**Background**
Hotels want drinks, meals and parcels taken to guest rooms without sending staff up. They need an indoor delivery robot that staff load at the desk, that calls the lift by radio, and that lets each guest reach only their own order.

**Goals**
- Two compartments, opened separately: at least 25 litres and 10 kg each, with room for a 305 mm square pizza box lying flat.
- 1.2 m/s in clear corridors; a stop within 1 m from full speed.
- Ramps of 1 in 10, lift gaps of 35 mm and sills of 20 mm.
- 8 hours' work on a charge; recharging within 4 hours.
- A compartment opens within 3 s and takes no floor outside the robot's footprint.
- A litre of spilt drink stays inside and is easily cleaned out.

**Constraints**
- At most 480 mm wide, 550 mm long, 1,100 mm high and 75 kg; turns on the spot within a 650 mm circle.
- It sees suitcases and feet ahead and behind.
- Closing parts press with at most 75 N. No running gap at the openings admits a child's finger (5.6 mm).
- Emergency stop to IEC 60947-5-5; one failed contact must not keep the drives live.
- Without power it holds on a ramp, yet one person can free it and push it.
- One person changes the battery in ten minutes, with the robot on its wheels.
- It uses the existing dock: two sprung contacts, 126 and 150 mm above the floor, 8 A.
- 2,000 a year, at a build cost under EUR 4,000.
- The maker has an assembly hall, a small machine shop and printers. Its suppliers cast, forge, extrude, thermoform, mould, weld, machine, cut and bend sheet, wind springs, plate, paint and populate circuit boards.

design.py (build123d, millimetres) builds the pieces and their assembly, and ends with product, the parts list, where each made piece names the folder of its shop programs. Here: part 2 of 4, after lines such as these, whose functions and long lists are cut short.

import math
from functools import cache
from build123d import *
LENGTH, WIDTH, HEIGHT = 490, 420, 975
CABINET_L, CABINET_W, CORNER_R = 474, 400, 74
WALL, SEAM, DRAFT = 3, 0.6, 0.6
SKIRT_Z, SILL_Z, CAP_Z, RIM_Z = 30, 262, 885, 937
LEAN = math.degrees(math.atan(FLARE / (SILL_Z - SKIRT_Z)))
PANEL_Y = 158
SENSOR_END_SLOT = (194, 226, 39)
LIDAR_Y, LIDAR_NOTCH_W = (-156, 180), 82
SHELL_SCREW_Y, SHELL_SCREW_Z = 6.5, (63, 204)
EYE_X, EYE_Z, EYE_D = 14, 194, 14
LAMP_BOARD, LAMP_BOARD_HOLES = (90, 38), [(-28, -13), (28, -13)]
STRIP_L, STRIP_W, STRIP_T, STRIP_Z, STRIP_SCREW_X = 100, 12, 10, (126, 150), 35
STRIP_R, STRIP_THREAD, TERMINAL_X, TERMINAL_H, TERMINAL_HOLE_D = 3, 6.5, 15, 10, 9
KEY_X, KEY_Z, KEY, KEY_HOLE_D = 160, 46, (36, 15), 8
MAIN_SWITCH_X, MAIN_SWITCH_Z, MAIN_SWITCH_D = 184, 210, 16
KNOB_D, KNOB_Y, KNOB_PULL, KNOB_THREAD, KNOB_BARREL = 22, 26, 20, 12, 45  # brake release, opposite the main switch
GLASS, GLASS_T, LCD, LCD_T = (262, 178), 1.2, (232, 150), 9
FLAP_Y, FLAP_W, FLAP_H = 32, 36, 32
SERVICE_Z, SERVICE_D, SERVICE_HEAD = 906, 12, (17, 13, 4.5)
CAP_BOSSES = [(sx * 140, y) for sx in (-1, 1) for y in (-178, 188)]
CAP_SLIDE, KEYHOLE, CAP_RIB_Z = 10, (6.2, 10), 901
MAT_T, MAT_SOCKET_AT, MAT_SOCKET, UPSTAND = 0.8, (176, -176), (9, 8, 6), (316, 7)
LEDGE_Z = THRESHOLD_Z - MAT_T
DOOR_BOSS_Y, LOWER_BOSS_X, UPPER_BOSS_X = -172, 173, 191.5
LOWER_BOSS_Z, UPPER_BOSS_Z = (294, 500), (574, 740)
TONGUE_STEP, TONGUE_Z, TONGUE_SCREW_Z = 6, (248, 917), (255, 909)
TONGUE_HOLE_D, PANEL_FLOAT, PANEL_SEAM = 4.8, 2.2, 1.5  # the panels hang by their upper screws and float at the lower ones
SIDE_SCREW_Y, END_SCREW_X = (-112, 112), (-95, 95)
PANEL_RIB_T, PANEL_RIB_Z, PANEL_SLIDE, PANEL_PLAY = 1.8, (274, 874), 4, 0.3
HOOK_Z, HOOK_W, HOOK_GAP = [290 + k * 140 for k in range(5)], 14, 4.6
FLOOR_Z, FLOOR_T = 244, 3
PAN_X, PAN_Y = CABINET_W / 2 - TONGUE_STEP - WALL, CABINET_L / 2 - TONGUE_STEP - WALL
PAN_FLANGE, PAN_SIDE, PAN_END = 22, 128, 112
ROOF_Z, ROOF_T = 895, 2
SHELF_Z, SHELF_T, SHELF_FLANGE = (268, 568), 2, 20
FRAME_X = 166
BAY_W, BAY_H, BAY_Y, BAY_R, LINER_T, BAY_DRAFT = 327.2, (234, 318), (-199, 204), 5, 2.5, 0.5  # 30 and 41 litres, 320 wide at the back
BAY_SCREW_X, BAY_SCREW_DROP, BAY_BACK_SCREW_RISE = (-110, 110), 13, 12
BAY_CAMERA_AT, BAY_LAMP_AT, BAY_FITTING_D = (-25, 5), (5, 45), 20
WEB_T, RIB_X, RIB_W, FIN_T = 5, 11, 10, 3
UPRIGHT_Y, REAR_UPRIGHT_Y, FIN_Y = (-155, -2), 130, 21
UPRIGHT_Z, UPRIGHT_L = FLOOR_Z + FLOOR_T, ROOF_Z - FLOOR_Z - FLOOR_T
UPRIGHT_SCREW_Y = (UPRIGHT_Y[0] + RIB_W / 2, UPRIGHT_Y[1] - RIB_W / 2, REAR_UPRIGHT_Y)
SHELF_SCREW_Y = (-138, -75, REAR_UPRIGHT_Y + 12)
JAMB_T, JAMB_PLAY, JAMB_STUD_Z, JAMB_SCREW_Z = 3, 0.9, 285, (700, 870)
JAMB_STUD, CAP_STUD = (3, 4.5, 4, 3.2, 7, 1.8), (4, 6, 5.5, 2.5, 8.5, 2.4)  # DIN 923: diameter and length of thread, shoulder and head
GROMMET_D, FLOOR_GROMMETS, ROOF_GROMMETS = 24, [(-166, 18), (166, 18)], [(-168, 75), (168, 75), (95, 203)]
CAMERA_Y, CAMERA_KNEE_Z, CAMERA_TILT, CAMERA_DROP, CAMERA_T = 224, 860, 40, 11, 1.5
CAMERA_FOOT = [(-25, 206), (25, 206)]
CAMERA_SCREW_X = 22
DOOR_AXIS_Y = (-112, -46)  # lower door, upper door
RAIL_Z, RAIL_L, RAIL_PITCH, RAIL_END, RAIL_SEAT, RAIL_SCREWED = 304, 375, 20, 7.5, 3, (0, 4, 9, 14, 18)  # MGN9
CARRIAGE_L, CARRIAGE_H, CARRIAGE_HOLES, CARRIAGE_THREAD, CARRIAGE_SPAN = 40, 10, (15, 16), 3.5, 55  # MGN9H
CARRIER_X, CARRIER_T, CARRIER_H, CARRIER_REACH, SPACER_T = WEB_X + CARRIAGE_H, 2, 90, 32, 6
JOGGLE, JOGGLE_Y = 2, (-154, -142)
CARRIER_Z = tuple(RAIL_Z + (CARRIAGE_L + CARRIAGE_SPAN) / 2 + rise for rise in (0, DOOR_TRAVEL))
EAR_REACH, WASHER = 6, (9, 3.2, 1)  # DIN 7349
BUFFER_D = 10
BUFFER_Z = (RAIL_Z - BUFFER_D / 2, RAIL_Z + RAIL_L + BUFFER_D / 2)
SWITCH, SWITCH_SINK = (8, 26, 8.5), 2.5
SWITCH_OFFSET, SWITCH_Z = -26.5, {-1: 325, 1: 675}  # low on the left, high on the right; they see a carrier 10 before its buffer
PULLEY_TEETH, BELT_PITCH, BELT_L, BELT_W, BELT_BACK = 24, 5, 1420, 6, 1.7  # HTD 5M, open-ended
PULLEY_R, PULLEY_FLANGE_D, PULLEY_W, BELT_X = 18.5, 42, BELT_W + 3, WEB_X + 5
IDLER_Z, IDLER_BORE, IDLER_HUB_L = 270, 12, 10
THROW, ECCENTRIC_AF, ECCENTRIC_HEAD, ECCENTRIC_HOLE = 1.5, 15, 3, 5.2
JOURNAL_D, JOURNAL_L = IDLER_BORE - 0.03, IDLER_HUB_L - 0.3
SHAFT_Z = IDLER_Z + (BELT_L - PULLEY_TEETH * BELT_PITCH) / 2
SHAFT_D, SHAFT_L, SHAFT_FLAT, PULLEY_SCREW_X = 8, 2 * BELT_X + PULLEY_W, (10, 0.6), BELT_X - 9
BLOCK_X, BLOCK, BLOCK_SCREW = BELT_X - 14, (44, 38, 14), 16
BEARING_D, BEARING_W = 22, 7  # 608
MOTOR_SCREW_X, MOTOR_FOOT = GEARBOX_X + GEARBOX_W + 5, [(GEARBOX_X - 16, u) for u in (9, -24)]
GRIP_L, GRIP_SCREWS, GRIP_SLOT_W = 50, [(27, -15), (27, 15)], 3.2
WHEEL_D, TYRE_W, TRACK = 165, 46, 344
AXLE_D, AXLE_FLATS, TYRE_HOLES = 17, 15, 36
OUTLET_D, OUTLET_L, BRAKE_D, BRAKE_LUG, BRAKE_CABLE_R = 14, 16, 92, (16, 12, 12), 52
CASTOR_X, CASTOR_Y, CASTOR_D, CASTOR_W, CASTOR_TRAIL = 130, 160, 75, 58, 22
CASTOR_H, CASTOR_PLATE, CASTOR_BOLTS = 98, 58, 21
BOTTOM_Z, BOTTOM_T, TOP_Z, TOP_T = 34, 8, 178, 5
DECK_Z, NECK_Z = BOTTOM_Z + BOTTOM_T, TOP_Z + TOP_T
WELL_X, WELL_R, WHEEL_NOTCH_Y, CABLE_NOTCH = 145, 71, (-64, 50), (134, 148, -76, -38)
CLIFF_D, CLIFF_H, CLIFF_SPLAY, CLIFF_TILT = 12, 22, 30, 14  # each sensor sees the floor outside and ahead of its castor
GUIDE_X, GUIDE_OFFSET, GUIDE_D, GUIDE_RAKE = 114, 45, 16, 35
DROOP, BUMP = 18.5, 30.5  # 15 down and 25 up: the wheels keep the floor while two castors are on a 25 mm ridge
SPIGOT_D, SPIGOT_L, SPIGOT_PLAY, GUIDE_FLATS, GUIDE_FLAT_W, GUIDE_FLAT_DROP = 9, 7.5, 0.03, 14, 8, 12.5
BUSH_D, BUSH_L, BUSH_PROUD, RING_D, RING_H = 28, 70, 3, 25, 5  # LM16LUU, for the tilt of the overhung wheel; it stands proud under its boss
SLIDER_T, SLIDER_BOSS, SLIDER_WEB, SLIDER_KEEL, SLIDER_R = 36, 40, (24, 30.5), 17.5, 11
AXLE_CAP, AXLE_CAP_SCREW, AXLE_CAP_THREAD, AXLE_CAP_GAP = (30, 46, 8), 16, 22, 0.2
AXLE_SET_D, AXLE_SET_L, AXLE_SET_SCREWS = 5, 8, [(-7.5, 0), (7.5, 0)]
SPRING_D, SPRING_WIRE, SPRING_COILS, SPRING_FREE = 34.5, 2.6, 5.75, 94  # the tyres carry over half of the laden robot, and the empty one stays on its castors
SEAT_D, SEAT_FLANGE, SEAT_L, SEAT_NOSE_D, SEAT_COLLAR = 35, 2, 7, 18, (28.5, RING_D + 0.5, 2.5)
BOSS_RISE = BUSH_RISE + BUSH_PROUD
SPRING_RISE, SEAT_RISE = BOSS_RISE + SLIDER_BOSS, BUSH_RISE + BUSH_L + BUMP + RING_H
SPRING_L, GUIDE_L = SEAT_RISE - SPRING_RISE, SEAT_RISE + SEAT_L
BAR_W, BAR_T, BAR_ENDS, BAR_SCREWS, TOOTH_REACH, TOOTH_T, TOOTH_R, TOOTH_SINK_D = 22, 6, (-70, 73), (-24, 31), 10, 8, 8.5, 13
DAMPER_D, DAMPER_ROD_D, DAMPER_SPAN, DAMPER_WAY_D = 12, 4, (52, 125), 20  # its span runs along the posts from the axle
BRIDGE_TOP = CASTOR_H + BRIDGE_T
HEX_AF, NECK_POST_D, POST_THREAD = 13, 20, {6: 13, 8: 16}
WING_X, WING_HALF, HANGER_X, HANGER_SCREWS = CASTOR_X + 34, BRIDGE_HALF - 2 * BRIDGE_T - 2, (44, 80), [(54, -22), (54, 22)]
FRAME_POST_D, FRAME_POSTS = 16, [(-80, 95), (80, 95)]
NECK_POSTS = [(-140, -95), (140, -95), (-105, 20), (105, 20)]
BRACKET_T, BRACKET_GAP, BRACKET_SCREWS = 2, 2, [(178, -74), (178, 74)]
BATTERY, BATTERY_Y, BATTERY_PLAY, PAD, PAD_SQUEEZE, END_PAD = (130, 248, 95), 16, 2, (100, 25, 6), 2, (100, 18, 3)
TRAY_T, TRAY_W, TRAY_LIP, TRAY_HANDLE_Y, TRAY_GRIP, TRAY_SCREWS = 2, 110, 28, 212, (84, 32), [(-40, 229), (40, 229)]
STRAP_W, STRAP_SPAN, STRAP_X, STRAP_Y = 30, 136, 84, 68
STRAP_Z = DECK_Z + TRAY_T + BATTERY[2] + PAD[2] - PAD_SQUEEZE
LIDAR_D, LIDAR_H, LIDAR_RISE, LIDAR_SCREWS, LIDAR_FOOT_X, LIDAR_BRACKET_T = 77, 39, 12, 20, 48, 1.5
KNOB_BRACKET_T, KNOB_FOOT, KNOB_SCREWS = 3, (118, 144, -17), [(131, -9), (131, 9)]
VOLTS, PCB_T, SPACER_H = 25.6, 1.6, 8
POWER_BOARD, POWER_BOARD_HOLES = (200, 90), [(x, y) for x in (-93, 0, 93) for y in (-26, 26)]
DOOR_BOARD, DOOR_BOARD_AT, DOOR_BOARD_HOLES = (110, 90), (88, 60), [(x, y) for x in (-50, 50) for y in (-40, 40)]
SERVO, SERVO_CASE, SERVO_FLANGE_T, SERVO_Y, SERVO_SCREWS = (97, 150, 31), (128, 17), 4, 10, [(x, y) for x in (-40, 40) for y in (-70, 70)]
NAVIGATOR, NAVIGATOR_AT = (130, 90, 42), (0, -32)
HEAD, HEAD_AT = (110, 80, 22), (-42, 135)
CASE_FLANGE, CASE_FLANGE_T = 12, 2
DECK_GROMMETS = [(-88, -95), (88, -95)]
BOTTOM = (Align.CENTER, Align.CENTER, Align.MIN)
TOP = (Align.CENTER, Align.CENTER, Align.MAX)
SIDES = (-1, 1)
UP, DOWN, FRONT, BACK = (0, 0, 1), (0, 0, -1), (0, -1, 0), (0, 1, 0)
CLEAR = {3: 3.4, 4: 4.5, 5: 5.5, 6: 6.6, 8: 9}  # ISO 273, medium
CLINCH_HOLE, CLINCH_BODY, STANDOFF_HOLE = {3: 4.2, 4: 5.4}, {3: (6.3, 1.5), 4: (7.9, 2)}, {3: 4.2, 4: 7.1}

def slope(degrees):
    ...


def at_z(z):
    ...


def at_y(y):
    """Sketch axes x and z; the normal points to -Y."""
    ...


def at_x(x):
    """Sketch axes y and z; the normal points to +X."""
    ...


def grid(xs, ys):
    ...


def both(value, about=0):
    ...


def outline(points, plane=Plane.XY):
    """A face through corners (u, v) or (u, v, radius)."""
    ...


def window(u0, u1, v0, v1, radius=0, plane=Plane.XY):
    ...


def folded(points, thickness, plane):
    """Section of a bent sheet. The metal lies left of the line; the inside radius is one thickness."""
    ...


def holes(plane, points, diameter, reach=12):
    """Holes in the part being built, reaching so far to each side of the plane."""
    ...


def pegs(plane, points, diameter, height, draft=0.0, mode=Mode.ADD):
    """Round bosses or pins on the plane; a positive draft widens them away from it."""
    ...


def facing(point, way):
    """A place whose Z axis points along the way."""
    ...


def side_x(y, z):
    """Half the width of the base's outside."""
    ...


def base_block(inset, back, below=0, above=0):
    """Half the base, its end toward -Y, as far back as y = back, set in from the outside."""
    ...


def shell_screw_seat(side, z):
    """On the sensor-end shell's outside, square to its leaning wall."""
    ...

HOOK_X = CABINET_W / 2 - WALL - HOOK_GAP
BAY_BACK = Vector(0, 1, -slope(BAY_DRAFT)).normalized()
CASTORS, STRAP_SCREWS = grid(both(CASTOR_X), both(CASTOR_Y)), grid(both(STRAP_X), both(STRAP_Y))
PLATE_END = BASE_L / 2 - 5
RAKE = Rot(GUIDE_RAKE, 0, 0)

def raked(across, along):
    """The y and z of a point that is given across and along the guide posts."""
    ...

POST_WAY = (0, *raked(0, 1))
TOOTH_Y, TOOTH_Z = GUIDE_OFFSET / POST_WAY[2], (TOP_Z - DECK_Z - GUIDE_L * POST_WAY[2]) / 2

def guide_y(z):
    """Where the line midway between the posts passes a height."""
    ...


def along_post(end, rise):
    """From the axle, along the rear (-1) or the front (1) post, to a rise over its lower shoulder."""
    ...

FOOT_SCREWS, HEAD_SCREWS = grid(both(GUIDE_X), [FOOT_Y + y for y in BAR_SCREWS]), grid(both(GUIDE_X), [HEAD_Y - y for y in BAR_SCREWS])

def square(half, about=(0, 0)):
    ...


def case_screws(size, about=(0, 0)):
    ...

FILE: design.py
def make_top_plate():
    """It roofs the power board, and is the servo driver's heat sink."""
    inner, outer, *notch_y = CABLE_NOTCH
    with BuildPart() as plate:
        extrude(window(*both(190), *both(222), 62), TOP_T)
        for side in SIDES:
            extrude(window(side * WELL_X, side * WIDTH, *WHEEL_NOTCH_Y, 3), TOP_T, mode=Mode.SUBTRACT)
            extrude(window(side * inner, side * outer, *notch_y, 3), TOP_T, mode=Mode.SUBTRACT)
        holes(Plane.XY, HEAD_SCREWS + CASTORS + [(s * x, CASTOR_Y + y) for s in SIDES for x, y in HANGER_SCREWS], CLEAR[6])
        holes(Plane.XY, NECK_POSTS + FRAME_POSTS, CLEAR[8])
        holes(Plane.XY, square(LIDAR_SCREWS, (0, LIDAR_Y[1])), CLEAR[3])
        holes(Plane.XY, case_screws(NAVIGATOR, NAVIGATOR_AT), 3)
        holes(Plane.XY, grid(both(LIDAR_FOOT_X), LIDAR_Y[:1]) + [(s * x, y) for s in SIDES for x, y in BRACKET_SCREWS], 4)
        holes(Plane.XY, KNOB_SCREWS + [(x, SERVO_Y + y) for x, y in SERVO_SCREWS], 4)
        holes(Plane.XY, grid(both(GUIDE_X), [guide_y(TOP_Z + TOP_T / 2)]), DAMPER_WAY_D)
        holes(Plane.XY, DECK_GROMMETS, GROMMET_D)
    return plate.part


def post(length, thread, diameter=0, across_flats=0):
    """A round or hexagonal post, tapped at both ends."""
    with BuildPart() as bar:
        radius = diameter / 2 or across_flats / math.sqrt(3)
        edge = radius - across_flats / 2 + 0.2 if across_flats else 0.6
        revolve(outline([(0, 0), (radius - edge, 0), (radius + 1, edge + 1), (radius + 1, length - edge - 1), (radius - edge, length), (0, length)], Plane.XZ))
        with BuildSketch():
            RegularPolygon(radius, 6) if across_flats else Circle(radius)
        extrude(amount=length, mode=Mode.INTERSECT)
        for z in (0, length):
            holes(at_z(z), [(0, 0)], thread, POST_THREAD[thread])
    return bar.part


GUIDE_OVERALL = GUIDE_L + 2 * SPIGOT_L


def make_guide_post():
    """A spigot at each end stands in a reamed hole. Under its top are spanner flats."""
    spigot = (SPIGOT_D - SPIGOT_PLAY) / 2
    relief = [(spigot - 0.5, 0), (GUIDE_D, 0), (GUIDE_D, SPIGOT_L), (spigot, SPIGOT_L), (spigot, 0.5)]
    with BuildPart() as guide:
        add(post(GUIDE_OVERALL, 6, GUIDE_D))
        revolve(outline(relief, Plane.XZ), mode=Mode.SUBTRACT)
        revolve(outline([(r, GUIDE_OVERALL - z) for r, z in relief], Plane.XZ), mode=Mode.SUBTRACT)
        with Locations(*[(0, y, GUIDE_OVERALL - GUIDE_FLAT_DROP) for y in both(GUIDE_FLATS / 2 + 1)]):
            Box(GUIDE_D, 2, GUIDE_FLAT_W, mode=Mode.SUBTRACT)
    return guide.part


TOOTH_TOE = (BAR_T - TOOTH_Z) / raked(1, 0)[1]  # where a tooth's seat, and its flank, run into the bar
TOOTH_HEEL = (TOOTH_TOE - TOOTH_REACH) * slope(GUIDE_RAKE)


def tooth_seat(y):
    return Plane(Pos(0, y, TOOTH_Z) * RAKE)


def guide_bar_corners(teeth):
    """The side view of a bar on z = 0, with a raked tooth at each of these places."""
    tooth = [(*raked(TOOTH_TOE, 0), TOOTH_R), (*raked(TOOTH_REACH, 0), 0), (*raked(TOOTH_REACH, TOOTH_HEEL), TOOTH_R)]
    *row, last = [(y + u, TOOTH_Z + v, radius) for y in teeth for u, v, radius in tooth]
    back, front = BAR_ENDS
    return [(front, 0), (back, 0), (back, BAR_T), *row, (front, BAR_T - (front - last[0]) / slope(GUIDE_RAKE))]


def guide_bar(teeth):
    """It is screwed to a plate, and its outer teeth take the posts."""
    with BuildPart() as bar:
        extrude(outline(guide_bar_corners(teeth), at_x(0)), BAR_W / 2, both=True)
        for y in both(TOOTH_Y):
            holes(tooth_seat(y), [(0, 0)], SPIGOT_D)
            pegs(tooth_seat(y).offset(-TOOTH_T), [(0, 0)], TOOTH_SINK_D, -2 * TOOTH_T, mode=Mode.SUBTRACT)
        holes(Plane.XY, grid([0], BAR_SCREWS), 6, BAR_T)
    return bar.part


def make_guide_foot():
    return guide_bar(both(TOOTH_Y))


def make_guide_head():
    """Its middle tooth is tapped M12 x 1 for the damper, and seats the damper's lock nut."""
    with BuildPart() as head:
        add(guide_bar((-TOOTH_Y, 0, TOOTH_Y)))
        holes(tooth_seat(0), [(0, 0)], DAMPER_D, 3 * TOOTH_T)
    return head.part


def make_frame_post():
    return post(TOP_Z - DECK_Z, 8, FRAME_POST_D)


def make_hexagon_post():
    return post(TOP_Z - BRIDGE_TOP, 6, across_flats=HEX_AF)


def make_neck_post():
    return post(FLOOR_Z - NECK_Z, 8, NECK_POST_D)


CAP_SEAT = AXLE_FLATS / 2 + AXLE_CAP_GAP


def slider_corners():
    """The wheel carrier's side view, as (across the posts, along them, radius) from the axle."""
    outer, (wall, web), seat = GUIDE_OFFSET + SLIDER_T / 2, SLIDER_WEB, AXLE_D / 2 + 0.05
    (rear_low, rear_high), (front_low, front_high) = ([along_post(end, rise) for rise in (BOSS_RISE, SPRING_RISE)] for end in SIDES)
    keel = -SLIDER_KEEL / POST_WAY[2]
    return [(-outer, rear_low, 2), (-outer, rear_high, 2), (-wall, rear_high, 2), (-wall, CAP_SEAT, 0),
            (-seat, CAP_SEAT, 0), (-seat, -AXLE_FLATS / 2, 0), (seat, -AXLE_FLATS / 2, 0), (seat, CAP_SEAT, 0),
            (wall, CAP_SEAT, 0), (wall, front_high, 0), (outer, front_high, 0), (outer, front_low, 2),
            ((keel - front_low) / slope(GUIDE_RAKE), front_low, 2), (-web, keel + web * slope(GUIDE_RAKE), 2), (-web, rear_low, SLIDER_R)]


def make_wheel_carrier():
    """The axle lies along X on its lower flat, in a seat that the cap closes. The underside is level, to clear the guide foot."""
    with BuildPart() as carrier:
        extrude(outline([(*raked(v, u), r) for v, u, r in slider_corners()], at_x(0)), SLIDER_T / 2, both=True)
        for end in SIDES:
            top = Plane(RAKE * Pos(0, end * GUIDE_OFFSET, along_post(end, SPRING_RISE)))
            holes(top, [(0, 0)], BUSH_D, BUSH_L)
            pegs(top.offset(-0.5), [(0, 0)], BUSH_D, 0.5, 45, Mode.SUBTRACT)
        holes(Plane(RAKE).offset(CAP_SEAT), grid([0], both(AXLE_CAP_SCREW)), 6, AXLE_CAP_THREAD)
    return carrier.part


def make_axle_cap():
    """It seats on the carrier at both sides of the axle, which keeps the bush bores parallel. Two set screws press on the axle's upper flat."""
    with BuildPart() as cap:
        extrude(window(*both(AXLE_CAP[0] / 2), *both(AXLE_CAP[1] / 2), 4), AXLE_CAP[2])
        holes(Plane.XY, grid([0], both(AXLE_CAP_SCREW)), CLEAR[6])
        holes(Plane.XY, AXLE_SET_SCREWS, AXLE_SET_D)
        holes(Plane.XY, [(0, 0)], DAMPER_ROD_D)
    return cap.part


SEAT_BORE, SEAT_LEAD = GUIDE_D + 0.2, 1


def make_spring_seat():
    """Spring and upper rubber ring bear on z = 0, and the collar between them centres the spring. Its back is a cone, which clears the guide head's bar."""
    outside, inside, high = SEAT_COLLAR
    with BuildPart() as seat:
        revolve(outline([(SEAT_BORE / 2, SEAT_LEAD), (SEAT_BORE / 2 + SEAT_LEAD, 0), (inside / 2, 0), (inside / 2, -high), (outside / 2 - 0.5, -high), (outside / 2, 0.5 - high), (outside / 2, 0),
                         (SEAT_D / 2, 0), (SEAT_D / 2, SEAT_FLANGE), (SEAT_NOSE_D / 2, SEAT_L), (SEAT_BORE / 2, SEAT_L)], Plane.XZ))
    return seat.part


def tube(outside, bore, length):
    with BuildPart() as ring:
        Cylinder(outside / 2, length, align=BOTTOM)
        Cylinder(bore / 2, length, align=BOTTOM, mode=Mode.SUBTRACT)
    return ring.part


def make_wheel_spring():
    return tube(SPRING_D, SPRING_D - 2 * SPRING_WIRE, SPRING_L)  # a coil with closed ends


def make_battery_tray():
    """A drawer on the bottom plate. The battery lies between its lip and its handle, and comes out with it at the sensor end."""
    back, front = both(BATTERY[1] / 2 + BATTERY_PLAY + TRAY_T, BATTERY_Y)
    section = [(back, TRAY_LIP), (back, 0), (front, 0), (front, TRAY_LIP), (TRAY_HANDLE_Y, TRAY_LIP), (TRAY_HANDLE_Y, 0), (PLATE_END, 0)]
    with BuildPart() as tray:
        extrude(folded(section, TRAY_T, at_x(0)), TRAY_W / 2, both=True)
        extrude(window(*both(TRAY_GRIP[0] / 2), *both(TRAY_GRIP[1] / 2, (front + TRAY_HANDLE_Y) / 2), 12, at_z(TRAY_LIP)), TRAY_T, mode=Mode.SUBTRACT)
        holes(Plane.XY, TRAY_SCREWS, CLEAR[5])
    return tray.part


def make_release_bracket():
    """Stands on the top plate, and holds the brake release over the right-hand wheel."""
    t, (inner, outer, back), (low, high) = KNOB_BRACKET_T, KNOB_FOOT, both(KNOB_D / 2 + 2, MAIN_SWITCH_Z)
    tip = MAIN_SWITCH_X + KNOB_D / 2
    with BuildPart() as bracket:
        extrude(folded([(back, NECK_Z), (KNOB_Y, NECK_Z), (KNOB_Y, MAIN_SWITCH_Z)], t, at_x(inner)), outer - inner)
        extrude(outline([(inner, low), (tip, low, 8), (tip, high, 8), (inner, high, 8)], at_y(KNOB_Y)), t)
        holes(at_y(KNOB_Y), [(MAIN_SWITCH_X, MAIN_SWITCH_Z)], KNOB_THREAD + 0.3)
        holes(at_z(NECK_Z), KNOB_SCREWS, CLEAR[4])
    return bracket.part


def make_battery_strap():
    foot, half, high = STRAP_X + 10, STRAP_SPAN / 2, STRAP_Z - DECK_Z
    with BuildPart() as strap:
        extrude(folded([(-foot, 0), (-half, 0), (-half, high), (half, high), (half, 0), (foot, 0)], TRAY_T, at_y(0)), STRAP_W / 2, both=True)
        holes(Plane.XY, grid(both(STRAP_X), [0]), CLEAR[5])
    return strap.part


def make_lidar_bracket():
    t, foot, half = LIDAR_BRACKET_T, LIDAR_FOOT_X + 8, 34
    with BuildPart() as bracket:
        extrude(folded([(-foot, 0), (-half, 0), (-half, LIDAR_RISE - t), (half, LIDAR_RISE - t), (half, 0), (foot, 0)], t, at_y(0)), 30, both=True)
        holes(at_z(LIDAR_RISE), square(LIDAR_SCREWS), CLEAR[3])
        holes(Plane.XY, grid(both(LIDAR_FOOT_X), [0]), CLEAR[4])
    return bracket.part


def bracket_x(z):
    return side_x(SHELL_SCREW_Y, z) - WALL - BRACKET_GAP


BRACKET_FACE = Plane((bracket_x(NECK_Z + BRACKET_T), 0, NECK_Z + BRACKET_T), BACK, (1, 0, slope(LEAN)))

def make_shell_bracket():
    """Hangs outside a wheel and takes the shells' screws. Its holes are paired, so that it fits either side."""
    low, high, tab = SHELL_SCREW_Z[0] - 10, SHELL_SCREW_Z[1] + 10, NECK_Z + BRACKET_T
    (screw_x, _), (_, screw_y) = BRACKET_SCREWS
    half = [(17, low - tab, 5), (screw_y + 10, -35), (screw_y + 10, -10), (17, -10, 3), (17, high - tab, 5)]
    with BuildPart() as bracket:
        extrude(outline(half + [(-p[0], *p[1:]) for p in half[::-1]], BRACKET_FACE), -BRACKET_T)
        for y in both(screw_y):
            extrude(folded([(bracket_x(tab - 15), tab - 15), (bracket_x(tab), tab), (screw_x - 9, tab)], BRACKET_T, at_y(y)), 10, both=True)
        holes(at_z(tab), BRACKET_SCREWS, CLEAR[4], 4)
        with Locations(*[Pos(0, y, 0) * shell_screw_seat(1, z) for y in (0, -2 * SHELL_SCREW_Y) for z in SHELL_SCREW_Z]):
            Cylinder(STANDOFF_HOLE[4] / 2, 20, mode=Mode.SUBTRACT)
    return bracket.part


STRIP_HOLES = grid((*both(STRIP_SCREW_X), TERMINAL_X), [0])


def make_charging_strip():
    with BuildPart() as strip:
        with BuildSketch():
            SlotOverall(STRIP_L, STRIP_W)
        extrude(amount=STRIP_T)
        fillet(strip.edges().group_by(Axis.Z)[-1], STRIP_R)
        holes(Plane.XY, STRIP_HOLES, 4, STRIP_THREAD)
    return strip.part


# ================================================================ cabinet frame
UPRIGHT_SCREWS = grid(both(FRAME_X + RIB_X / 2), UPRIGHT_SCREW_Y)


def pan(t, front):
    """A deck with flanges turned up at both sides and at the sensor end, for the panels' tongues."""
    side, end = PAN_X - 2 * t - 1, PAN_Y - 2 * t - 1
    with BuildPart() as deck:
        extrude(outline([(-side, front, -PANEL_Y - front - 8), (side, front, -PANEL_Y - front - 8), (side, end, 62), (-side, end, 62)]), t)
        extrude(folded([(-PAN_X, PAN_FLANGE), (-PAN_X, 0), (PAN_X, 0), (PAN_X, PAN_FLANGE)], t, at_y(0)), PAN_SIDE, both=True)
        extrude(folded([(0, 0), (PAN_Y, 0), (PAN_Y, PAN_FLANGE)], t, at_x(0)), PAN_END, both=True)
    return deck.part


def make_cabinet_floor():
    rise = TONGUE_SCREW_Z[0] - FLOOR_Z
    with BuildPart() as floor:
        add(pan(FLOOR_T, BAY_Y[0] + 6))
        holes(Plane.XY, UPRIGHT_SCREWS, CLEAR[5])
        holes(Plane.XY, NECK_POSTS, CLEAR[8])
        holes(Plane.XY, FLOOR_GROMMETS, GROMMET_D)
        for x in both(PAN_X):
            holes(at_x(x), grid(SIDE_SCREW_Y, [rise]), CLINCH_HOLE[4], 4)
            holes(at_x(x), [(SHELF_SCREW_Y[1], rise)], 9, 4)  # the driver's way to a shelf screw
        holes(at_y(PAN_Y), grid(END_SCREW_X, [rise]), CLINCH_HOLE[4], 4)
    return floor.part


BLOCK_SCREWS = [(x, y) for x in both(BLOCK_X - BLOCK[2] / 2) for axis in DOOR_AXIS_Y for y in both(BLOCK_SCREW, axis)]
MOTOR_FOOT_SCREWS = [(way * x, axis + way * y) for way, axis in zip((1, -1), DOOR_AXIS_Y) for x, y in MOTOR_FOOT]
DOOR_BOARD_POSTS = [(DOOR_BOARD_AT[0] + x, DOOR_BOARD_AT[1] + y) for x, y in DOOR_BOARD_HOLES]


def make_cabinet_roof():
    rise = TONGUE_SCREW_Z[1] - ROOF_Z
    with BuildPart() as roof:
        add(pan(ROOF_T, -PAN_Y))
        holes(Plane.XY, UPRIGHT_SCREWS, CLEAR[5])
        with BuildSketch():
            with Locations(*[(x, y + CAP_SLIDE / 2 - 1) for x, y in CAP_BOSSES]):
                SlotCenterToCenter(CAP_SLIDE, KEYHOLE[0], rotation=90)
            with Locations(*[(x, y + CAP_SLIDE) for x, y in CAP_BOSSES]):
                Circle(KEYHOLE[1] / 2)
        extrude(amount=ROOF_T, mode=Mode.SUBTRACT)
        holes(Plane.XY, CAMERA_FOOT, CLEAR[3])
        holes(Plane.XY, BLOCK_SCREWS, CLINCH_HOLE[4])
        holes(Plane.XY, MOTOR_FOOT_SCREWS + case_screws(HEAD, HEAD_AT), CLINCH_HOLE[3])
        holes(Plane.XY, DOOR_BOARD_POSTS, STANDOFF_HOLE[3])
        holes(Plane.XY, ROOF_GROMMETS + [BAY_CAMERA_AT, BAY_LAMP_AT], GROMMET_D)
        for x, y in grid(both(BELT_X), DOOR_AXIS_Y):  # belts and switch leads
            extrude(window(*both(7, x), y - 32, y + 24, 3), ROOF_T, mode=Mode.SUBTRACT)
        for x in both(PAN_X):
            holes(at_x(x), grid(SIDE_SCREW_Y, [rise]), CLINCH_HOLE[4], 3)
        holes(at_y(PAN_Y), grid(END_SCREW_X, [rise]), CLINCH_HOLE[4], 3)
        holes(at_x(-PAN_X), [(FLAP_Y, SERVICE_Z - ROOF_Z)], SERVICE_D, 3)
    return roof.part


def bay_back_seat(x, depth=0):
    """In a liner's frame: on its back's outside at a screw, or so far behind it, with Z pointing back."""
    rise = LINER_T + BAY_BACK_SCREW_RISE
    return facing(Vector(x, BAY_Y[1] + LINER_T + rise * slope(BAY_DRAFT), rise) + BAY_BACK * depth, BAY_BACK)


def make_shelf():
    """Its top is at z = 0. The liner lies on it, and is screwed to the front and back flanges."""
    t, drop, front, back = SHELF_T, -SHELF_FLANGE, BAY_Y[0] + LINER_T, BAY_Y[1] + LINER_T
    with BuildPart() as shelf:
        extrude(window(*both(FRAME_X - 2 * t - 1), front + 2 * t + 1, back - 2 * t, 6), -t)
        extrude(folded([(back + 23 * slope(BAY_DRAFT), 23), (back, 0), (front, 0), (front, drop)], t, at_x(0)), 140, both=True)
        for y0, y1 in ((UPRIGHT_Y[0], UPRIGHT_Y[1]), both(FIN_Y + 4, REAR_UPRIGHT_Y)):
            extrude(folded([(FRAME_X, drop), (FRAME_X, 0), (-FRAME_X, 0), (-FRAME_X, drop)], t, at_y(y1)), y1 - y0)
        for x in both(FRAME_X):
            holes(at_x(x), grid(SHELF_SCREW_Y, [-BAY_SCREW_DROP]), CLINCH_HOLE[4], 3)
        holes(at_y(front), grid(BAY_SCREW_X, [-BAY_SCREW_DROP]), CLINCH_HOLE[4], 3)
        with Locations(*[bay_back_seat(x) for x in BAY_SCREW_X]):
            Cylinder(CLINCH_HOLE[4] / 2, 6, mode=Mode.SUBTRACT)
    return shelf.part


# Extruded sections, x outward from the face that the shelves meet
UPRIGHT_SECTION = [(0, UPRIGHT_Y[0]), (RIB_X, UPRIGHT_Y[0]), (RIB_X, UPRIGHT_Y[0] + RIB_W), (WEB_T, UPRIGHT_Y[0] + RIB_W),
                   (WEB_T, UPRIGHT_Y[1] - RIB_W), (RIB_X, UPRIGHT_Y[1] - RIB_W), (RIB_X, UPRIGHT_Y[1]), (0, UPRIGHT_Y[1])]
FIN_X = HOOK_X - PANEL_RIB_T - PANEL_PLAY - FRAME_X  # the fin backs the side panel's edge
REAR_SECTION = [(0, -RIB_W / 2), (RIB_X, -RIB_W / 2), (RIB_X, RIB_W / 2), (WEB_T, RIB_W / 2), (WEB_T, FIN_Y - FIN_T), (FIN_X, FIN_Y - FIN_T), (FIN_X, FIN_Y), (0, FIN_Y)]
RAIL_SCREW_Z = [RAIL_Z + RAIL_END + k * RAIL_PITCH for k in RAIL_SCREWED]
IDLER_SCREWS = [(y + THROW, IDLER_Z) for y in DOOR_AXIS_Y]
SHELF_SCREW_Z = [z - BAY_SCREW_DROP for z in SHELF_Z]
END_THREAD, JAMB_THREAD = 16, 7


def web_holes(side):
    """(Diameter, places) in a door upright's web, at the robot's heights; 3, 4 and 5 are tapped."""
    switches = [(y + SWITCH_OFFSET, SWITCH_Z[side]) for y in DOOR_AXIS_Y]
    return [(3, grid(DOOR_AXIS_Y, RAIL_SCREW_Z) + switches), (4, grid(DOOR_AXIS_Y, BUFFER_Z)), (5, IDLER_SCREWS), (CLEAR[4], grid(SHELF_SCREW_Y[:2], SHELF_SCREW_Z))]


def door_upright(side):
    with BuildPart() as upright:
        extrude(outline([(side * x, y) for x, y in UPRIGHT_SECTION]), UPRIGHT_L)
        for diameter, points in web_holes(side):
            holes(at_x(0), [(y, z - UPRIGHT_Z) for y, z in points], diameter, WEB_T + 1)
        for z in (0, UPRIGHT_L):
            holes(at_z(z), grid([side * RIB_X / 2], UPRIGHT_SCREW_Y[:2]), 5, END_THREAD)
        holes(at_y(UPRIGHT_Y[0]), [(side * RIB_X / 2, z - UPRIGHT_Z) for z in (JAMB_STUD_Z, *JAMB_SCREW_Z)], 3, JAMB_THREAD)
    return upright.part


def make_left_upright():
    return door_upright(-1)


def make_right_upright():
    return door_upright(1)


REAR_HOLES = [(SHELF_SCREW_Y[2] - REAR_UPRIGHT_Y, h) for z in SHELF_SCREW_Z for h in (z - UPRIGHT_Z, ROOF_Z - z)]  # paired: the left one stands on its head


def make_rear_upright():
    with BuildPart() as upright:
        extrude(outline(REAR_SECTION), UPRIGHT_L)
        holes(at_x(0), REAR_HOLES, CLEAR[4], WEB_T + 1)
        for z in (0, UPRIGHT_L):
            holes(at_z(z), [(RIB_X / 2, 0)], 5, END_THREAD)
    return upright.part


def make_jamb():
    """Closes the gap between upright and side panel, which hooks into it. The lower door's carrier runs between it and the upright, and the upper door's
    in its slot: neither gap, under 5 wide, takes a child's finger. Its foot slides under a stud. Drawn at the robot's x and z."""
    outer, low, high = CABINET_W / 2 - WALL - 0.5, SILL_Z + 5, CAP_Z - 5
    way, middle = (RAIL_Z - 2, RAIL_Z + RAIL_L + 2), CARRIER_X + CARRIER_T / 2
    notch = JAMB_STUD[2] / 2 + 0.3
    with BuildPart() as jamb:
        extrude(outline([(FRAME_X, low, 1), (outer, low, 2), (outer, high, 2), (PAN_X - 2, high, 1), (PAN_X - 2, ROOF_Z - 1, 1), (FRAME_X, ROOF_Z - 1, 1)]), JAMB_T / 2, both=True)
        with BuildSketch():
            add(window(0, middle - JOGGLE + CARRIER_T / 2 + JAMB_PLAY, *way, 1.5))
            add(window(*both(CARRIER_T / 2 + JAMB_PLAY, middle + SPACER_T), *way, 1.5))
            add(window(0, FRAME_X + RIB_X / 2 + JAMB_STUD[2] / 2 + 0.1, *both(notch, JAMB_STUD_Z), 2))
            add([window(HOOK_X - 3, HOOK_X + PANEL_PLAY, *both(HOOK_W / 2 + PANEL_FLOAT + PANEL_PLAY, z)) for z in HOOK_Z])
        extrude(amount=JAMB_T, both=True, mode=Mode.SUBTRACT)
        holes(Plane.XY, grid([FRAME_X + RIB_X / 2], JAMB_SCREW_Z), CLEAR[3])
    return jamb.part


CAMERA_SEAT = Plane((0, CAMERA_Y, CAMERA_KNEE_Z), (-1, 0, 0), (0, 1, -slope(CAMERA_TILT))).location * Pos(0, -CAMERA_DROP, 0)


def make_camera_bracket():
    """Hangs from the roof, and tips the depth camera so that it sees the floor from 0.3 m ahead."""
    tip = (CAMERA_SEAT * Pos(0, -8, 0)).position
    with BuildPart() as bracket:
        extrude(folded([(tip.Y, tip.Z), (CAMERA_Y, CAMERA_KNEE_Z), (CAMERA_Y, ROOF_Z), (CAMERA_FOOT[0][1] - 7, ROOF_Z)], CAMERA_T, at_x(0)), 34, both=True)
        holes(at_z(ROOF_Z), CAMERA_FOOT, CLINCH_HOLE[3], 3)
        holes(Plane(CAMERA_SEAT), grid(both(CAMERA_SCREW_X), [0]), CLEAR[3], 3)
    return bracket.part


# ================================================================ door drives
CARRIAGE_SCREWS = [(u, v) for u in both(CARRIAGE_HOLES[0] / 2) for mid in both(CARRIAGE_SPAN / 2) for v in both(CARRIAGE_HOLES[1] / 2, mid)]


@cache
def door_carrier(upper):
    """The right-hand arm from a door's bosses back to its carriages and belt, with z = 0 at the carriages' middle.
    The grip's slots are one pitch long, so that it finds the belt's teeth with the door square."""
    t, axis = CARRIER_T, DOOR_AXIS_Y[upper]
    x, boss_x = (CARRIER_X + SPACER_T, UPPER_BOSS_X) if upper else (CARRIER_X, LOWER_BOSS_X)
    low, high = (z - CARRIER_Z[upper] for z in (UPPER_BOSS_Z if upper else LOWER_BOSS_Z))
    spine, back, half = DOOR_BOSS_Y + 13, axis + CARRIER_REACH, CARRIER_H / 2
    with BuildPart() as carrier:
        if upper:  # flange outward, with flat ears for the screws' heads
            extrude(folded([(x, spine), (x, DOOR_BOSS_Y), (boss_x + 4.5, DOOR_BOSS_Y)], t, at_z(low + EAR_REACH)), high - low - 2 * EAR_REACH)
            extrude(window(x + 2 * t + 0.5, boss_x + 4.5, low, high, 0, at_y(DOOR_BOSS_Y)), -t)
            for z, way in ((low, -1), (high, 1)):
                near, far = z - way * (EAR_REACH - t), z + way * 5
                extrude(outline([(x, near, 1), (x, far, 2), (boss_x + 4.5, far, 2), (boss_x + 4.5, near)], at_y(DOOR_BOSS_Y)), -t)
        else:  # joggled in to pass inside the door
            face = x + t - JOGGLE
            extrude(folded([(boss_x - 5, DOOR_BOSS_Y), (face, DOOR_BOSS_Y), (face, spine)], t, at_z(low - 8)), high - low + 16)
            extrude(folded([(face, spine - 2), (face, JOGGLE_Y[0]), (x + t, JOGGLE_Y[1]), (x + t, axis)], t, Plane.XY), half, both=True)
        start = spine - 2 if upper else axis
        extrude(outline([(start, -half), (back, -half, 4), (back, half, 4), (start, half)], at_x(x)), t)
        holes(at_x(x), [(axis + u, v) for u, v in CARRIAGE_SCREWS], CLEAR[3])
        with BuildSketch(at_x(x)):
            with Locations(*[(axis + u, v) for u, v in GRIP_SCREWS]):
                SlotCenterToCenter(BELT_PITCH, GRIP_SLOT_W, rotation=90)
        extrude(amount=t, mode=Mode.SUBTRACT)
        holes(at_y(DOOR_BOSS_Y), grid([boss_x], (low, high)), 4, 3)
    return carrier.part


def left_hand(part):
    with BuildPart() as left:
        add(part)
        mirror(about=Plane.YZ, mode=Mode.REPLACE)
    return left.part


def make_lower_right_carrier():
    return door_carrier(0)


def make_lower_left_carrier():
    return left_hand(door_carrier(0))


def make_upper_right_carrier():
    return door_carrier(1)


def make_upper_left_carrier():
    return left_hand(door_carrier(1))


def make_carrier_spacer():
    """Lifts the upper door's carrier over the lower door's."""
    with BuildPart() as spacer:
        extrude(window(*both(CARRIER_REACH), *both(CARRIER_H / 2), 4), SPACER_T)
        holes(Plane.XY, CARRIAGE_SCREWS, CLEAR[3])
        for u, v in GRIP_SCREWS:
            extrude(window(u - 3, CARRIER_REACH + 5, *both(BELT_PITCH, v), 2), SPACER_T, mode=Mode.SUBTRACT)
    return spacer.part


GRIP_FLOOR, GRIP_DEPTH = 1.8, 9.6


def make_belt_grip():
    """Joins the belt's two ends, five teeth of each: one jaw has the teeth, the other backs them. X runs from the rail's axis."""
    back = PULLEY_R + BELT_BACK
    with BuildPart() as grip:
        extrude(window(PULLEY_R - 4.5, GRIP_SCREWS[0][0] + 4.5, *both(GRIP_L / 2 + 0.5), 1), -GRIP_FLOOR)
        with BuildSketch(at_z(-GRIP_FLOOR)):
            add(window(PULLEY_R - 3.8, PULLEY_R, *both(GRIP_L / 2)))
            with Locations((PULLEY_R, 0)), GridLocations(0, BELT_PITCH, 1, GRIP_L // BELT_PITCH):
                SlotOverall(4.4, 3.2, mode=Mode.SUBTRACT)
            add(window(back, back + 2, *both(GRIP_L / 2)))
        extrude(amount=GRIP_FLOOR - GRIP_DEPTH)
        pegs(at_z(-GRIP_FLOOR), GRIP_SCREWS, 6.5, GRIP_FLOOR - GRIP_DEPTH, -1)
        holes(Plane.XY, GRIP_SCREWS, 2.3)
    return grip.part


SHAFT_RISE = SHAFT_Z - ROOF_Z - ROOF_T
BLOCK_SEAT, BLOCK_BORE, BLOCK_SINK = BEARING_D - 0.02, 18, (8, 2)  # seat N7


def block_outline():
    half, top = BLOCK[0] / 2, BLOCK[1] - SHAFT_RISE
    return outline([(-half, -SHAFT_RISE), (half, -SHAFT_RISE), (half, top, 1.5), (-half, top, 1.5)])


def make_bearing_block():
    """The shaft's axis is Z; the seat opens at z = 0, and the foot is toward -Y."""
    with BuildPart() as block:
        extrude(block_outline(), -BLOCK[2])
        holes(Plane.XY, [(0, 0)], BLOCK_SEAT, BEARING_W)
        chamfer(block.edges(Select.LAST).filter_by(GeomType.CIRCLE).sort_by(Axis.Z)[-1], 0.5)
        holes(Plane.XY, [(0, 0)], BLOCK_BORE, BLOCK[2])
        for diameter, depth in ((CLEAR[4], BLOCK[1]), BLOCK_SINK):
            holes(at_y(BLOCK[1] - SHAFT_RISE), grid(both(BLOCK_SCREW), [-BLOCK[2] / 2]), diameter, depth)
    return block.part


def make_idler_eccentric():
    """Turned about its screw, it tightens the belt; the screw then clamps the idler's hub under its head, at z = 0."""
    with BuildPart() as eccentric:
        with BuildSketch():
            RegularPolygon(ECCENTRIC_AF / math.sqrt(3), 6)
        extrude(amount=ECCENTRIC_HEAD)
        Cylinder(JOURNAL_D / 2, JOURNAL_L, align=TOP)
        chamfer(eccentric.edges().sort_by(Axis.Z)[0], 0.5)
        holes(Plane.XY, [(THROW, 0)], ECCENTRIC_HOLE, IDLER_HUB_L)
    return eccentric.part


SHAFT_FLATS = (-PULLEY_SCREW_X, MOTOR_SCREW_X, PULLEY_SCREW_X)


def make_cross_shaft():
    with BuildPart() as shaft:
        Cylinder(SHAFT_D / 2, SHAFT_L, rotation=(0, 90, 0))
        chamfer(shaft.edges().filter_by(GeomType.CIRCLE), 0.6)
        with Locations(*[(x, 0, SHAFT_D / 2 - SHAFT_FLAT[1]) for x in SHAFT_FLATS]):
            Box(SHAFT_FLAT[0], SHAFT_D, 2, align=BOTTOM, mode=Mode.SUBTRACT)
    return shaft.part


# ================================================================ circuit boards
def bare_board(size, points, diameter):
    with BuildPart() as board:
        extrude(window(*both(size[0] / 2), *both(size[1] / 2), 3), PCB_T)
        holes(Plane.XY, points, diameter)
    return board.part


def make_power_board():
    return bare_board(POWER_BOARD, POWER_BOARD_HOLES, 3.2)


def make_door_board():
    return bare_board(DOOR_BOARD, DOOR_BOARD_HOLES, 3.2)


def make_lamp_board():
    return bare_board(LAMP_BOARD, LAMP_BOARD_HOLES, 3.7)


# ================================================================ bought units
MOUTH = {"XT60": (16, 8.6, 2), "MR60": (21, 9, 2), "RJ45": (14, 13.4, 2), "USB-A": (16.4, 8.4, 2), "USB-C": (12.4, 7, 7), "Micro-Fit 2x2": (7.4, 7.4, 6),
         **{f"JST XH {n}": (2.5 * n + 2.7, 6.1, 5) for n in (4, 5, 8)}, **{f"JST PH {n}": (2 * n + 2.2, 4.9, 4.5) for n in (2, 3, 4, 5, 6)}}
LEFT, RIGHT = (-1, 0, 0), (1, 0, 0)
SERVO_SOCKET_DROP = 10

# Each unit's sockets in its own frame: kind, middle of the mouth, way out, way of the row
SOCKETS = {
    "Battery": {name: (kind, (x, BATTERY[1] / 2, BATTERY[2] - 26), BACK, RIGHT) for name, kind, x in (("out", "XT60", 44), ("data", "JST PH 2", 22))},
    "Servo driver": {name: (kind, (x, -SERVO_CASE[0] / 2, -SERVO_SOCKET_DROP), FRONT, RIGHT) for name, kind, x in (("power", "XT60", 2), ("bus", "JST XH 5", 24))}
    | {f"{name} {s}": (kind, (s * SERVO[0] / 2, y, -SERVO_SOCKET_DROP), (s, 0, 0), BACK) for s in SIDES for name, kind, y in (("phases", "MR60", -50), ("sensors", "JST XH 8", -24))},
    "Safety mat": {"out": ("JST PH 2", (*MAT_SOCKET_AT, LEDGE_Z - MAT_SOCKET[2]), DOWN, RIGHT)},
    "Navigation computer": {"power": ("Micro-Fit 2x2", (NAVIGATOR[0] / 2, -15, 30), RIGHT, BACK), "net": ("RJ45", (-NAVIGATOR[0] / 2, 10, 22), LEFT, BACK),
                            "audio": ("JST PH 2", (-NAVIGATOR[0] / 2, -20, 30), LEFT, BACK),
                            "lidar 0": ("JST PH 5", (-40, -NAVIGATOR[1] / 2, 18), FRONT, RIGHT), "lidar 1": ("JST PH 5", (15, NAVIGATOR[1] / 2, 10), BACK, RIGHT)},
    "Head computer": {"power": ("JST XH 4", (HEAD[0] / 2, -5, 12), RIGHT, BACK), "depth": ("USB-A", (HEAD[0] / 2, 18, 14), RIGHT, BACK),
                      "net": ("RJ45", (-HEAD[0] / 2, 5, 12), LEFT, BACK), "service": ("JST PH 4", (-HEAD[0] / 2, -20, 12), LEFT, BACK),
                      "lower camera": ("JST PH 4", (-35, -20, HEAD[2]), UP, RIGHT), "screen": ("USB-C", (-20, -HEAD[1] / 2, 14), FRONT, RIGHT),
                      "upper camera": ("JST PH 4", (15, -HEAD[1] / 2, 14), FRONT, RIGHT), "reader": ("JST PH 4", (40, 5, HEAD[2]), UP, RIGHT)},
    "Lidar": {"out": ("JST PH 5", (0, -LIDAR_D / 2, 8), FRONT, RIGHT)},
    "Sonar": {"out": ("JST PH 4", (0, 0, -12), DOWN, RIGHT)},
    "Cliff sensor": {"out": ("JST PH 3", (0, 0, -CLIFF_H), DOWN, RIGHT)},
    "Main switch": {"out": ("JST PH 2", (0, 0, -18), DOWN, RIGHT)},
    "Speaker": {"out": ("JST PH 2", (0, 8, 18), UP, RIGHT)},
    "Door gearmotor": {"out": ("JST PH 6", (-76, 0, -2), DOWN, BACK)},
    "Bay camera": {"out": ("JST PH 4", (0, 0, -18), DOWN, RIGHT)},
    "Bay lamp": {"out": ("JST PH 2", (0, 0, -18), DOWN, RIGHT)},
    "Fingerprint reader": {"out": ("JST PH 4", (0, 0, -12), DOWN, RIGHT)},
    "Depth camera": {"out": ("USB-C", (-32, 0, 5), LEFT, BACK)},
    "Touchscreen": {"out": ("USB-C", (40, LCD[1] / 2, -8), BACK, RIGHT)},
}


def sockets(unit):
    """Cuts a unit's socket mouths in the part being built."""
    for kind, at, out, row in SOCKETS[unit].values():
        with Locations(Plane(at, row, out)):
            Box(MOUTH[kind][0], MOUTH[kind][1], 2 * MOUTH[kind][2], mode=Mode.SUBTRACT)


def turned(profile):
    """Adds a body of revolution about Z, from (radius, z), to the part being built."""
    revolve(outline(profile, Plane.XZ))


HUB_GAP = (TRACK - TYRE_W) / 2 - GUIDE_X - SLIDER_T / 2
OUTLET_Z = -HUB_GAP - SLIDER_T - OUTLET_L / 2 - 1
RIM_R = 62


def make_hub_stator():
    """Hollow axle with flats and a side outlet for the lead, 27-slot stator, encoder and the bearings' inner rings. z = 0 is the tyre's inner side."""
    end = -HUB_GAP - SLIDER_T
    with BuildPart() as stator:
        turned([(0, end), (AXLE_D / 2 - 0.6, end), (AXLE_D / 2, end + 0.6), (AXLE_D / 2, -HUB_GAP), (11.4, -HUB_GAP), (11.4, 14), (26, 14), (26, 18), (14, 18), (14, 21),
                (34, 21), (34, 8, 3), (49, 8, 3), (49, 12), (53, 12), (53, 34), (49, 34), (49, 38, 3), (34, 38, 3), (34, 25), (33, 25), (33, 39.8), (22, 39.8), (22, 25), (11.4, 25), (11.4, 41), (0, 41)])
        with PolarLocations(46, 27):
            Box(16, 2, 40, align=BOTTOM, mode=Mode.SUBTRACT)
        with Locations(*[(0, y, end) for y in both(AXLE_FLATS / 2 + 2)]):
            Box(AXLE_D, 4, SLIDER_T, align=BOTTOM, mode=Mode.SUBTRACT)
        pegs(at_z(end), [(0, 0)], OUTLET_D, -OUTLET_L)
        holes(at_x(OUTLET_D / 2), [(0, OUTLET_Z)], 10, 2.5)
    return stator.part


def make_hub_brake():
    """Spring-applied disc brake on the axle. The lug takes the hand release's cable from either side."""
    with BuildPart() as brake:
        turned([(11.4, 0.5 - HUB_GAP), (BRAKE_D / 2, 0.5 - HUB_GAP, 2), (BRAKE_D / 2, 0), (11.4, 0)])
        with Locations((0, BRAKE_CABLE_R - 1, -HUB_GAP / 2)):
            Box(*BRAKE_LUG)
        holes(at_x(0), [(BRAKE_CABLE_R, -HUB_GAP / 2)], 4.2)
    return brake.part


def make_damper_body():
    """Along Z, from the axle. Its outside is threaded M12 x 1."""
    (low, high), bore = DAMPER_SPAN, DAMPER_ROD_D / 2 + 0.05
    with BuildPart() as body:
        turned([(bore, low), (DAMPER_D / 2 - 0.6, low), (DAMPER_D / 2, low + 0.6), (DAMPER_D / 2, high), (0, high), (0, high - 12), (4.5, high - 12), (4.5, low + 3), (bore, low + 3)])
        with BuildSketch(at_z(high)):
            RegularPolygon(2.5, 6, major_radius=False)
        extrude(amount=-4, mode=Mode.SUBTRACT)
    return body.part


ROD_SEAT, ROD_STUD = CAP_SEAT + AXLE_CAP[2], 6


def make_damper_rod():
    radius, piston = DAMPER_ROD_D / 2, DAMPER_SPAN[0] + DROOP + 5
    with BuildPart() as rod:
        turned([(0, ROD_SEAT - ROD_STUD), (radius, ROD_SEAT - ROD_STUD), (radius, piston), (4.45, piston), (4.45, piston + 4), (0, piston + 4)])
        with BuildSketch(at_z(ROD_SEAT)):
            RegularPolygon(3.5, 6, major_radius=False)
        extrude(amount=3)
    return rod.part


KNOB_NOSE, KNOB_TAIL = SENSOR_END_SLOT[2] - KNOB_Y, 6 - KNOB_BARREL


def make_release_housing():
    """Its collar bears on the bracket at z = 0 and fills the shell's hole; both cables leave its tail."""
    front = KNOB_TAIL + 10 + KNOB_PULL
    with BuildPart() as housing:
        turned([(0, -KNOB_BARREL), (KNOB_THREAD / 2 - 0.7, -KNOB_BARREL), (KNOB_THREAD / 2 - 0.7, -15), (KNOB_THREAD / 2, -14), (KNOB_THREAD / 2, 0), (KNOB_D / 2, 0), (KNOB_D / 2, KNOB_NOSE, 1),
                (3.05, KNOB_NOSE), (3.05, front), (4.05, front), (4.05, KNOB_TAIL), (0, KNOB_TAIL)])
    return housing.part


def make_release_knob():
    """Pulled, it lifts both brakes, and stays out until its button is pressed."""
    under = KNOB_NOSE + 14
    with BuildPart() as knob:
        turned([(0, KNOB_TAIL), (4, KNOB_TAIL), (4, KNOB_TAIL + 10), (3, KNOB_TAIL + 10), (3, under, 3), (KNOB_D / 2, under, 2), (KNOB_D / 2, under + 8, 3), (4, under + 8), (4, under + 10, 1), (0, under + 10)])
    return knob.part

def make_hub_rotor():
    """Drum with 30 magnets, the bearings' outer rings and a screwed cover."""
    with BuildPart() as rotor:
        turned([(11.45, 1), (RIM_R, 1), (RIM_R, TYRE_W - 1), (52, TYRE_W - 1), (50, TYRE_W - 2.5), (24, TYRE_W - 2.5), (22, TYRE_W - 1), (0, TYRE_W - 1), (0, 41.5), (11.45, 41.5),
                (11.45, 31), (21, 31), (21, 40), (56.5, 40), (56.5, 5), (21, 5), (21, 13.9), (11.45, 13.9)])
        with Locations((0, 0, 11)), PolarLocations(55.3, 30):
            Box(3.4, 10, 24, align=BOTTOM)
        with Locations((0, 0, 1)), PolarLocations(58, 6):
            Cylinder(3, 2, align=TOP)
    return rotor.part


def make_tyre():
    with BuildPart() as tyre:
        turned([(RIM_R, 0), (WHEEL_D / 2, 0, 6), (WHEEL_D / 2, TYRE_W, 6), (RIM_R, TYRE_W)])
        with PolarLocations(71, TYRE_HOLES):
            Cylinder(3.4, TYRE_W, align=BOTTOM, mode=Mode.SUBTRACT)
    return tyre.part


def make_castor_plate():
    """Plate and swivel race, hanging from z = 0."""
    with BuildPart() as plate:
        extrude(window(*both(CASTOR_PLATE / 2), *both(CASTOR_PLATE / 2), 6), -7)
        turned([(0, -7), (20, -7), (20, -13), (6, -13), (6, -17), (9, -17), (9, -19), (0, -19)])
        holes(Plane.XY, square(CASTOR_BOLTS), 6, 7)
        holes(Plane.XY, [(0, 0)], 14, 5)
    return plate.part


CASTOR_AXLE = (0, -CASTOR_TRAIL, CASTOR_D / 2 - CASTOR_H)


def make_castor_fork():
    with BuildPart() as fork:
        turned([(6.05, -13.05), (22, -13.05), (22, -21.5), (0, -21.5), (0, -19.1), (9.1, -19.1), (9.1, -16.95), (6.05, -16.95)])
        _, y, z = CASTOR_AXLE
        extrude(outline([(20, -21), (-20, -21), (y - 24, z + 18, 12), (y - 14, z - 16, 10), (y + 16, z - 16, 10), (20, z + 16, 12)], at_x(0)), 9, both=True)
        holes(at_x(0), [(y, z)], 8.1)
    return fork.part


def make_castor_wheels():
    """Twin wheels on one axle, along Z."""
    half = [(0, CASTOR_W / 2 - 1), (10, CASTOR_W / 2 - 1), (12, CASTOR_W / 2 - 3), (26, CASTOR_W / 2 - 3), (28, CASTOR_W / 2), (CASTOR_D / 2, CASTOR_W / 2, 5), (CASTOR_D / 2, 10, 3), (10, 10), (10, 9.1), (4, 9.1)]
    with BuildPart() as wheels:
        turned(half + [(p[0], -p[1], *p[2:]) for p in half[::-1]])
    return wheels.part


def make_guide_bush():
    with BuildPart() as bush:
        bore, outside = GUIDE_D / 2 + 0.02, BUSH_D / 2 - 0.015
        turned([(bore, 0), (outside - 0.5, 0), (outside, 0.5), (outside, BUSH_L - 0.5), (outside - 0.5, BUSH_L), (bore, BUSH_L)])
    return bush.part


def make_battery():
    with BuildPart() as battery:
        Box(*BATTERY, align=BOTTOM)
        fillet(battery.edges(), 4)
        sockets("Battery")
    return battery.part


def make_servo_driver():
    """Hangs from z = 0."""
    with BuildPart() as driver:
        Box(SERVO[0], SERVO[1], SERVO_FLANGE_T, align=TOP)
        Box(SERVO[0], *SERVO_CASE, align=TOP)
        with GridLocations(0, 8, 1, 7):
            Box(52, 2, SERVO[2], align=TOP)
        holes(Plane.XY, SERVO_SCREWS, CLEAR[4])
        sockets("Servo driver")
    return driver.part


def flanged_case(size):
    """Adds a case with two mounting flanges to the part being built."""
    extrude(window(*both(size[0] / 2), *both(size[1] / 2), 4), size[2])
    extrude(window(*both(size[0] / 2 + CASE_FLANGE), *both(size[1] / 2 - 5), 3), CASE_FLANGE_T)
    holes(Plane.XY, case_screws(size), CLEAR[3])


def make_navigation_computer():
    with BuildPart() as computer:
        flanged_case(NAVIGATOR)
        with Locations((0, 0, NAVIGATOR[2])), GridLocations(9, 0, 13, 1):
            Box(2.5, NAVIGATOR[1] - 10, 8, align=BOTTOM)
        sockets("Navigation computer")
    return computer.part


AERIALS = grid((-40, -5, 30), [30])


def make_head_computer():
    with BuildPart() as computer:
        flanged_case(HEAD)
        with Locations((0, -5, HEAD[2])), GridLocations(6, 0, 7, 1):
            Box(2, 40, 5, align=BOTTOM)
        pegs(at_z(HEAD[2]), AERIALS, 6.35, 6)  # SMA, 1/4-36
        sockets("Head computer")
    return computer.part


def make_aerial():
    with BuildPart() as aerial:
        turned([(6.35 / 2, 0), (4.6, 0), (4.6, 9), (3.6, 28, 2), (0, 28), (0, 7), (6.35 / 2, 7)])
    return aerial.part


def make_lidar():
    with BuildPart() as lidar:
        turned([(0, 0), (LIDAR_D / 2, 0), (LIDAR_D / 2, 19), (LIDAR_D / 2 - 2, 21), (LIDAR_D / 2 - 3, LIDAR_H, 3), (0, LIDAR_H)])
        holes(Plane.XY, square(LIDAR_SCREWS), 3, 6)
        sockets("Lidar")
    return lidar.part


def make_sonar():
    """Two transducers, their faces at z = 0, on a potted body."""
    with BuildPart() as sonar:
        extrude(window(*both(24), *both(9), 3, at_z(-12)), 8)
        pegs(Plane.XY, grid(both(EYE_X), [0]), EYE_D - 0.2, -5)
        pegs(Plane.XY, grid(both(EYE_X), [0]), EYE_D - 3, -0.8, mode=Mode.SUBTRACT)
        sockets("Sonar")
    return sonar.part


def make_speaker():
    with BuildPart() as speaker:
        turned([(0, 5), (8, 5), (23, 0), (26, 0), (26, 5), (18, 18), (0, 18)])
        sockets("Speaker")
    return speaker.part


STOP_DEPTH, STOP_TABS = 36, square(4.5)


def make_stop_button():
    """The panel's face is at z = 0."""
    with BuildPart() as button:
        turned([(0, 6 - STOP_DEPTH), (10, 6 - STOP_DEPTH), (10, -14), (11, -14), (11, 0), (14, 0), (14, 4), (9, 4), (9, 8), (15, 8), (15, 14.5, 3), (0, 16)])
        with Locations(*[(x, y, -STOP_DEPTH) for x, y in STOP_TABS]):
            Box(2.8, 0.5, 6, align=BOTTOM)
    return button.part


def hexagon_nut(size, across_flats, height):
    with BuildPart() as nut:
        with BuildSketch():
            RegularPolygon(across_flats / 2, 6, major_radius=False)
            Circle(size / 2, mode=Mode.SUBTRACT)
        extrude(amount=height)
    return nut.part


def make_release_key():
    """A membrane key that follows the skirt's corner."""
    with BuildPart() as key:
        with BuildSketch(at_y(-CASTOR_Y)):
            with Locations((KEY_X, KEY_Z)):
                SlotOverall(*KEY)
        extrude(amount=100)
        add(base_block(-0.9, 0), mode=Mode.INTERSECT)
        add(base_block(-0.03, 0), mode=Mode.SUBTRACT)
    return key.part


def make_main_switch():
    return snap_in("Main switch", MAIN_SWITCH_D, WALL, 18, [(10, 2), (7.5, 2), (7.5, 5, 1), (0, 5.5)])


def make_rail():
    """MGN9, along Y, its foot on z = 0."""
    half = [(4.5, 0), (4.5, 3.7), (3.7, 4.5), (4.5, 5.3), (4.5, 6.5)]
    with BuildPart() as rail:
        extrude(outline(half + [(-x, z) for x, z in half[::-1]], at_y(RAIL_L)), RAIL_L)
        points = [(0, RAIL_END + k * RAIL_PITCH) for k in range(RAIL_L // RAIL_PITCH + 1)]
        holes(Plane.XY, points, 3.5)
        pegs(at_z(RAIL_SEAT), points, 6, 4, mode=Mode.SUBTRACT)
    return rail.part


CARRIAGE_TAPPED = grid(both(CARRIAGE_HOLES[0] / 2), both(CARRIAGE_HOLES[1] / 2))


def make_carriage():
    half = [(4.54, 6.7), (4.54, 5.3), (3.74, 4.5), (4.54, 3.7), (4.54, 2), (10, 2), (10, CARRIAGE_H)]
    with BuildPart() as carriage:
        extrude(outline(half + [(-x, z) for x, z in half[::-1]], at_y(0)), CARRIAGE_L / 2, both=True)
        holes(at_z(CARRIAGE_H), CARRIAGE_TAPPED, 3, CARRIAGE_THREAD)
    return carriage.part


def make_door_buffer():
    with BuildPart() as buffer:
        turned([(0, -4.5), (2, -4.5), (2, 0), (BUFFER_D / 2, 0), (BUFFER_D / 2, 8, 1), (0, 8)])
    return buffer.part


def make_end_switch():
    with BuildPart() as switch:
        Box(*SWITCH, align=BOTTOM)
        holes(at_z(SWITCH[2]), [(0, 0)], 6, SWITCH_SINK)
        holes(Plane.XY, [(0, 0)], 3.2)
    return switch.part


def toothed_wheel():
    """Adds an HTD 5M wheel with two flanges, its middle at z = 0, to the part being built."""
    with BuildSketch() as teeth:
        Circle(PULLEY_R)
        with PolarLocations(PULLEY_R - 0.55, PULLEY_TEETH):
            Circle(1.6, mode=Mode.SUBTRACT)
    extrude(teeth.sketch, PULLEY_W / 2, both=True)
    with Locations(*[(0, 0, z) for z in both(PULLEY_W / 2 - 0.5)]):
        Cylinder(PULLEY_FLANGE_D / 2, 1)


def make_drive_pulley():
    """The nose of its hub bears on the bearing's inner ring."""
    nose = BLOCK_X - BELT_X
    with BuildPart() as pulley:
        toothed_wheel()
        turned([(0, nose), (6, nose), (6, nose + 1), (12, nose + 1), (12, 0), (0, 0)])
        holes(Plane.XY, [(0, 0)], SHAFT_D + 0.02, 20)
        holes(at_y(12), [(0, PULLEY_SCREW_X - BELT_X)], 4, 10)
    return pulley.part
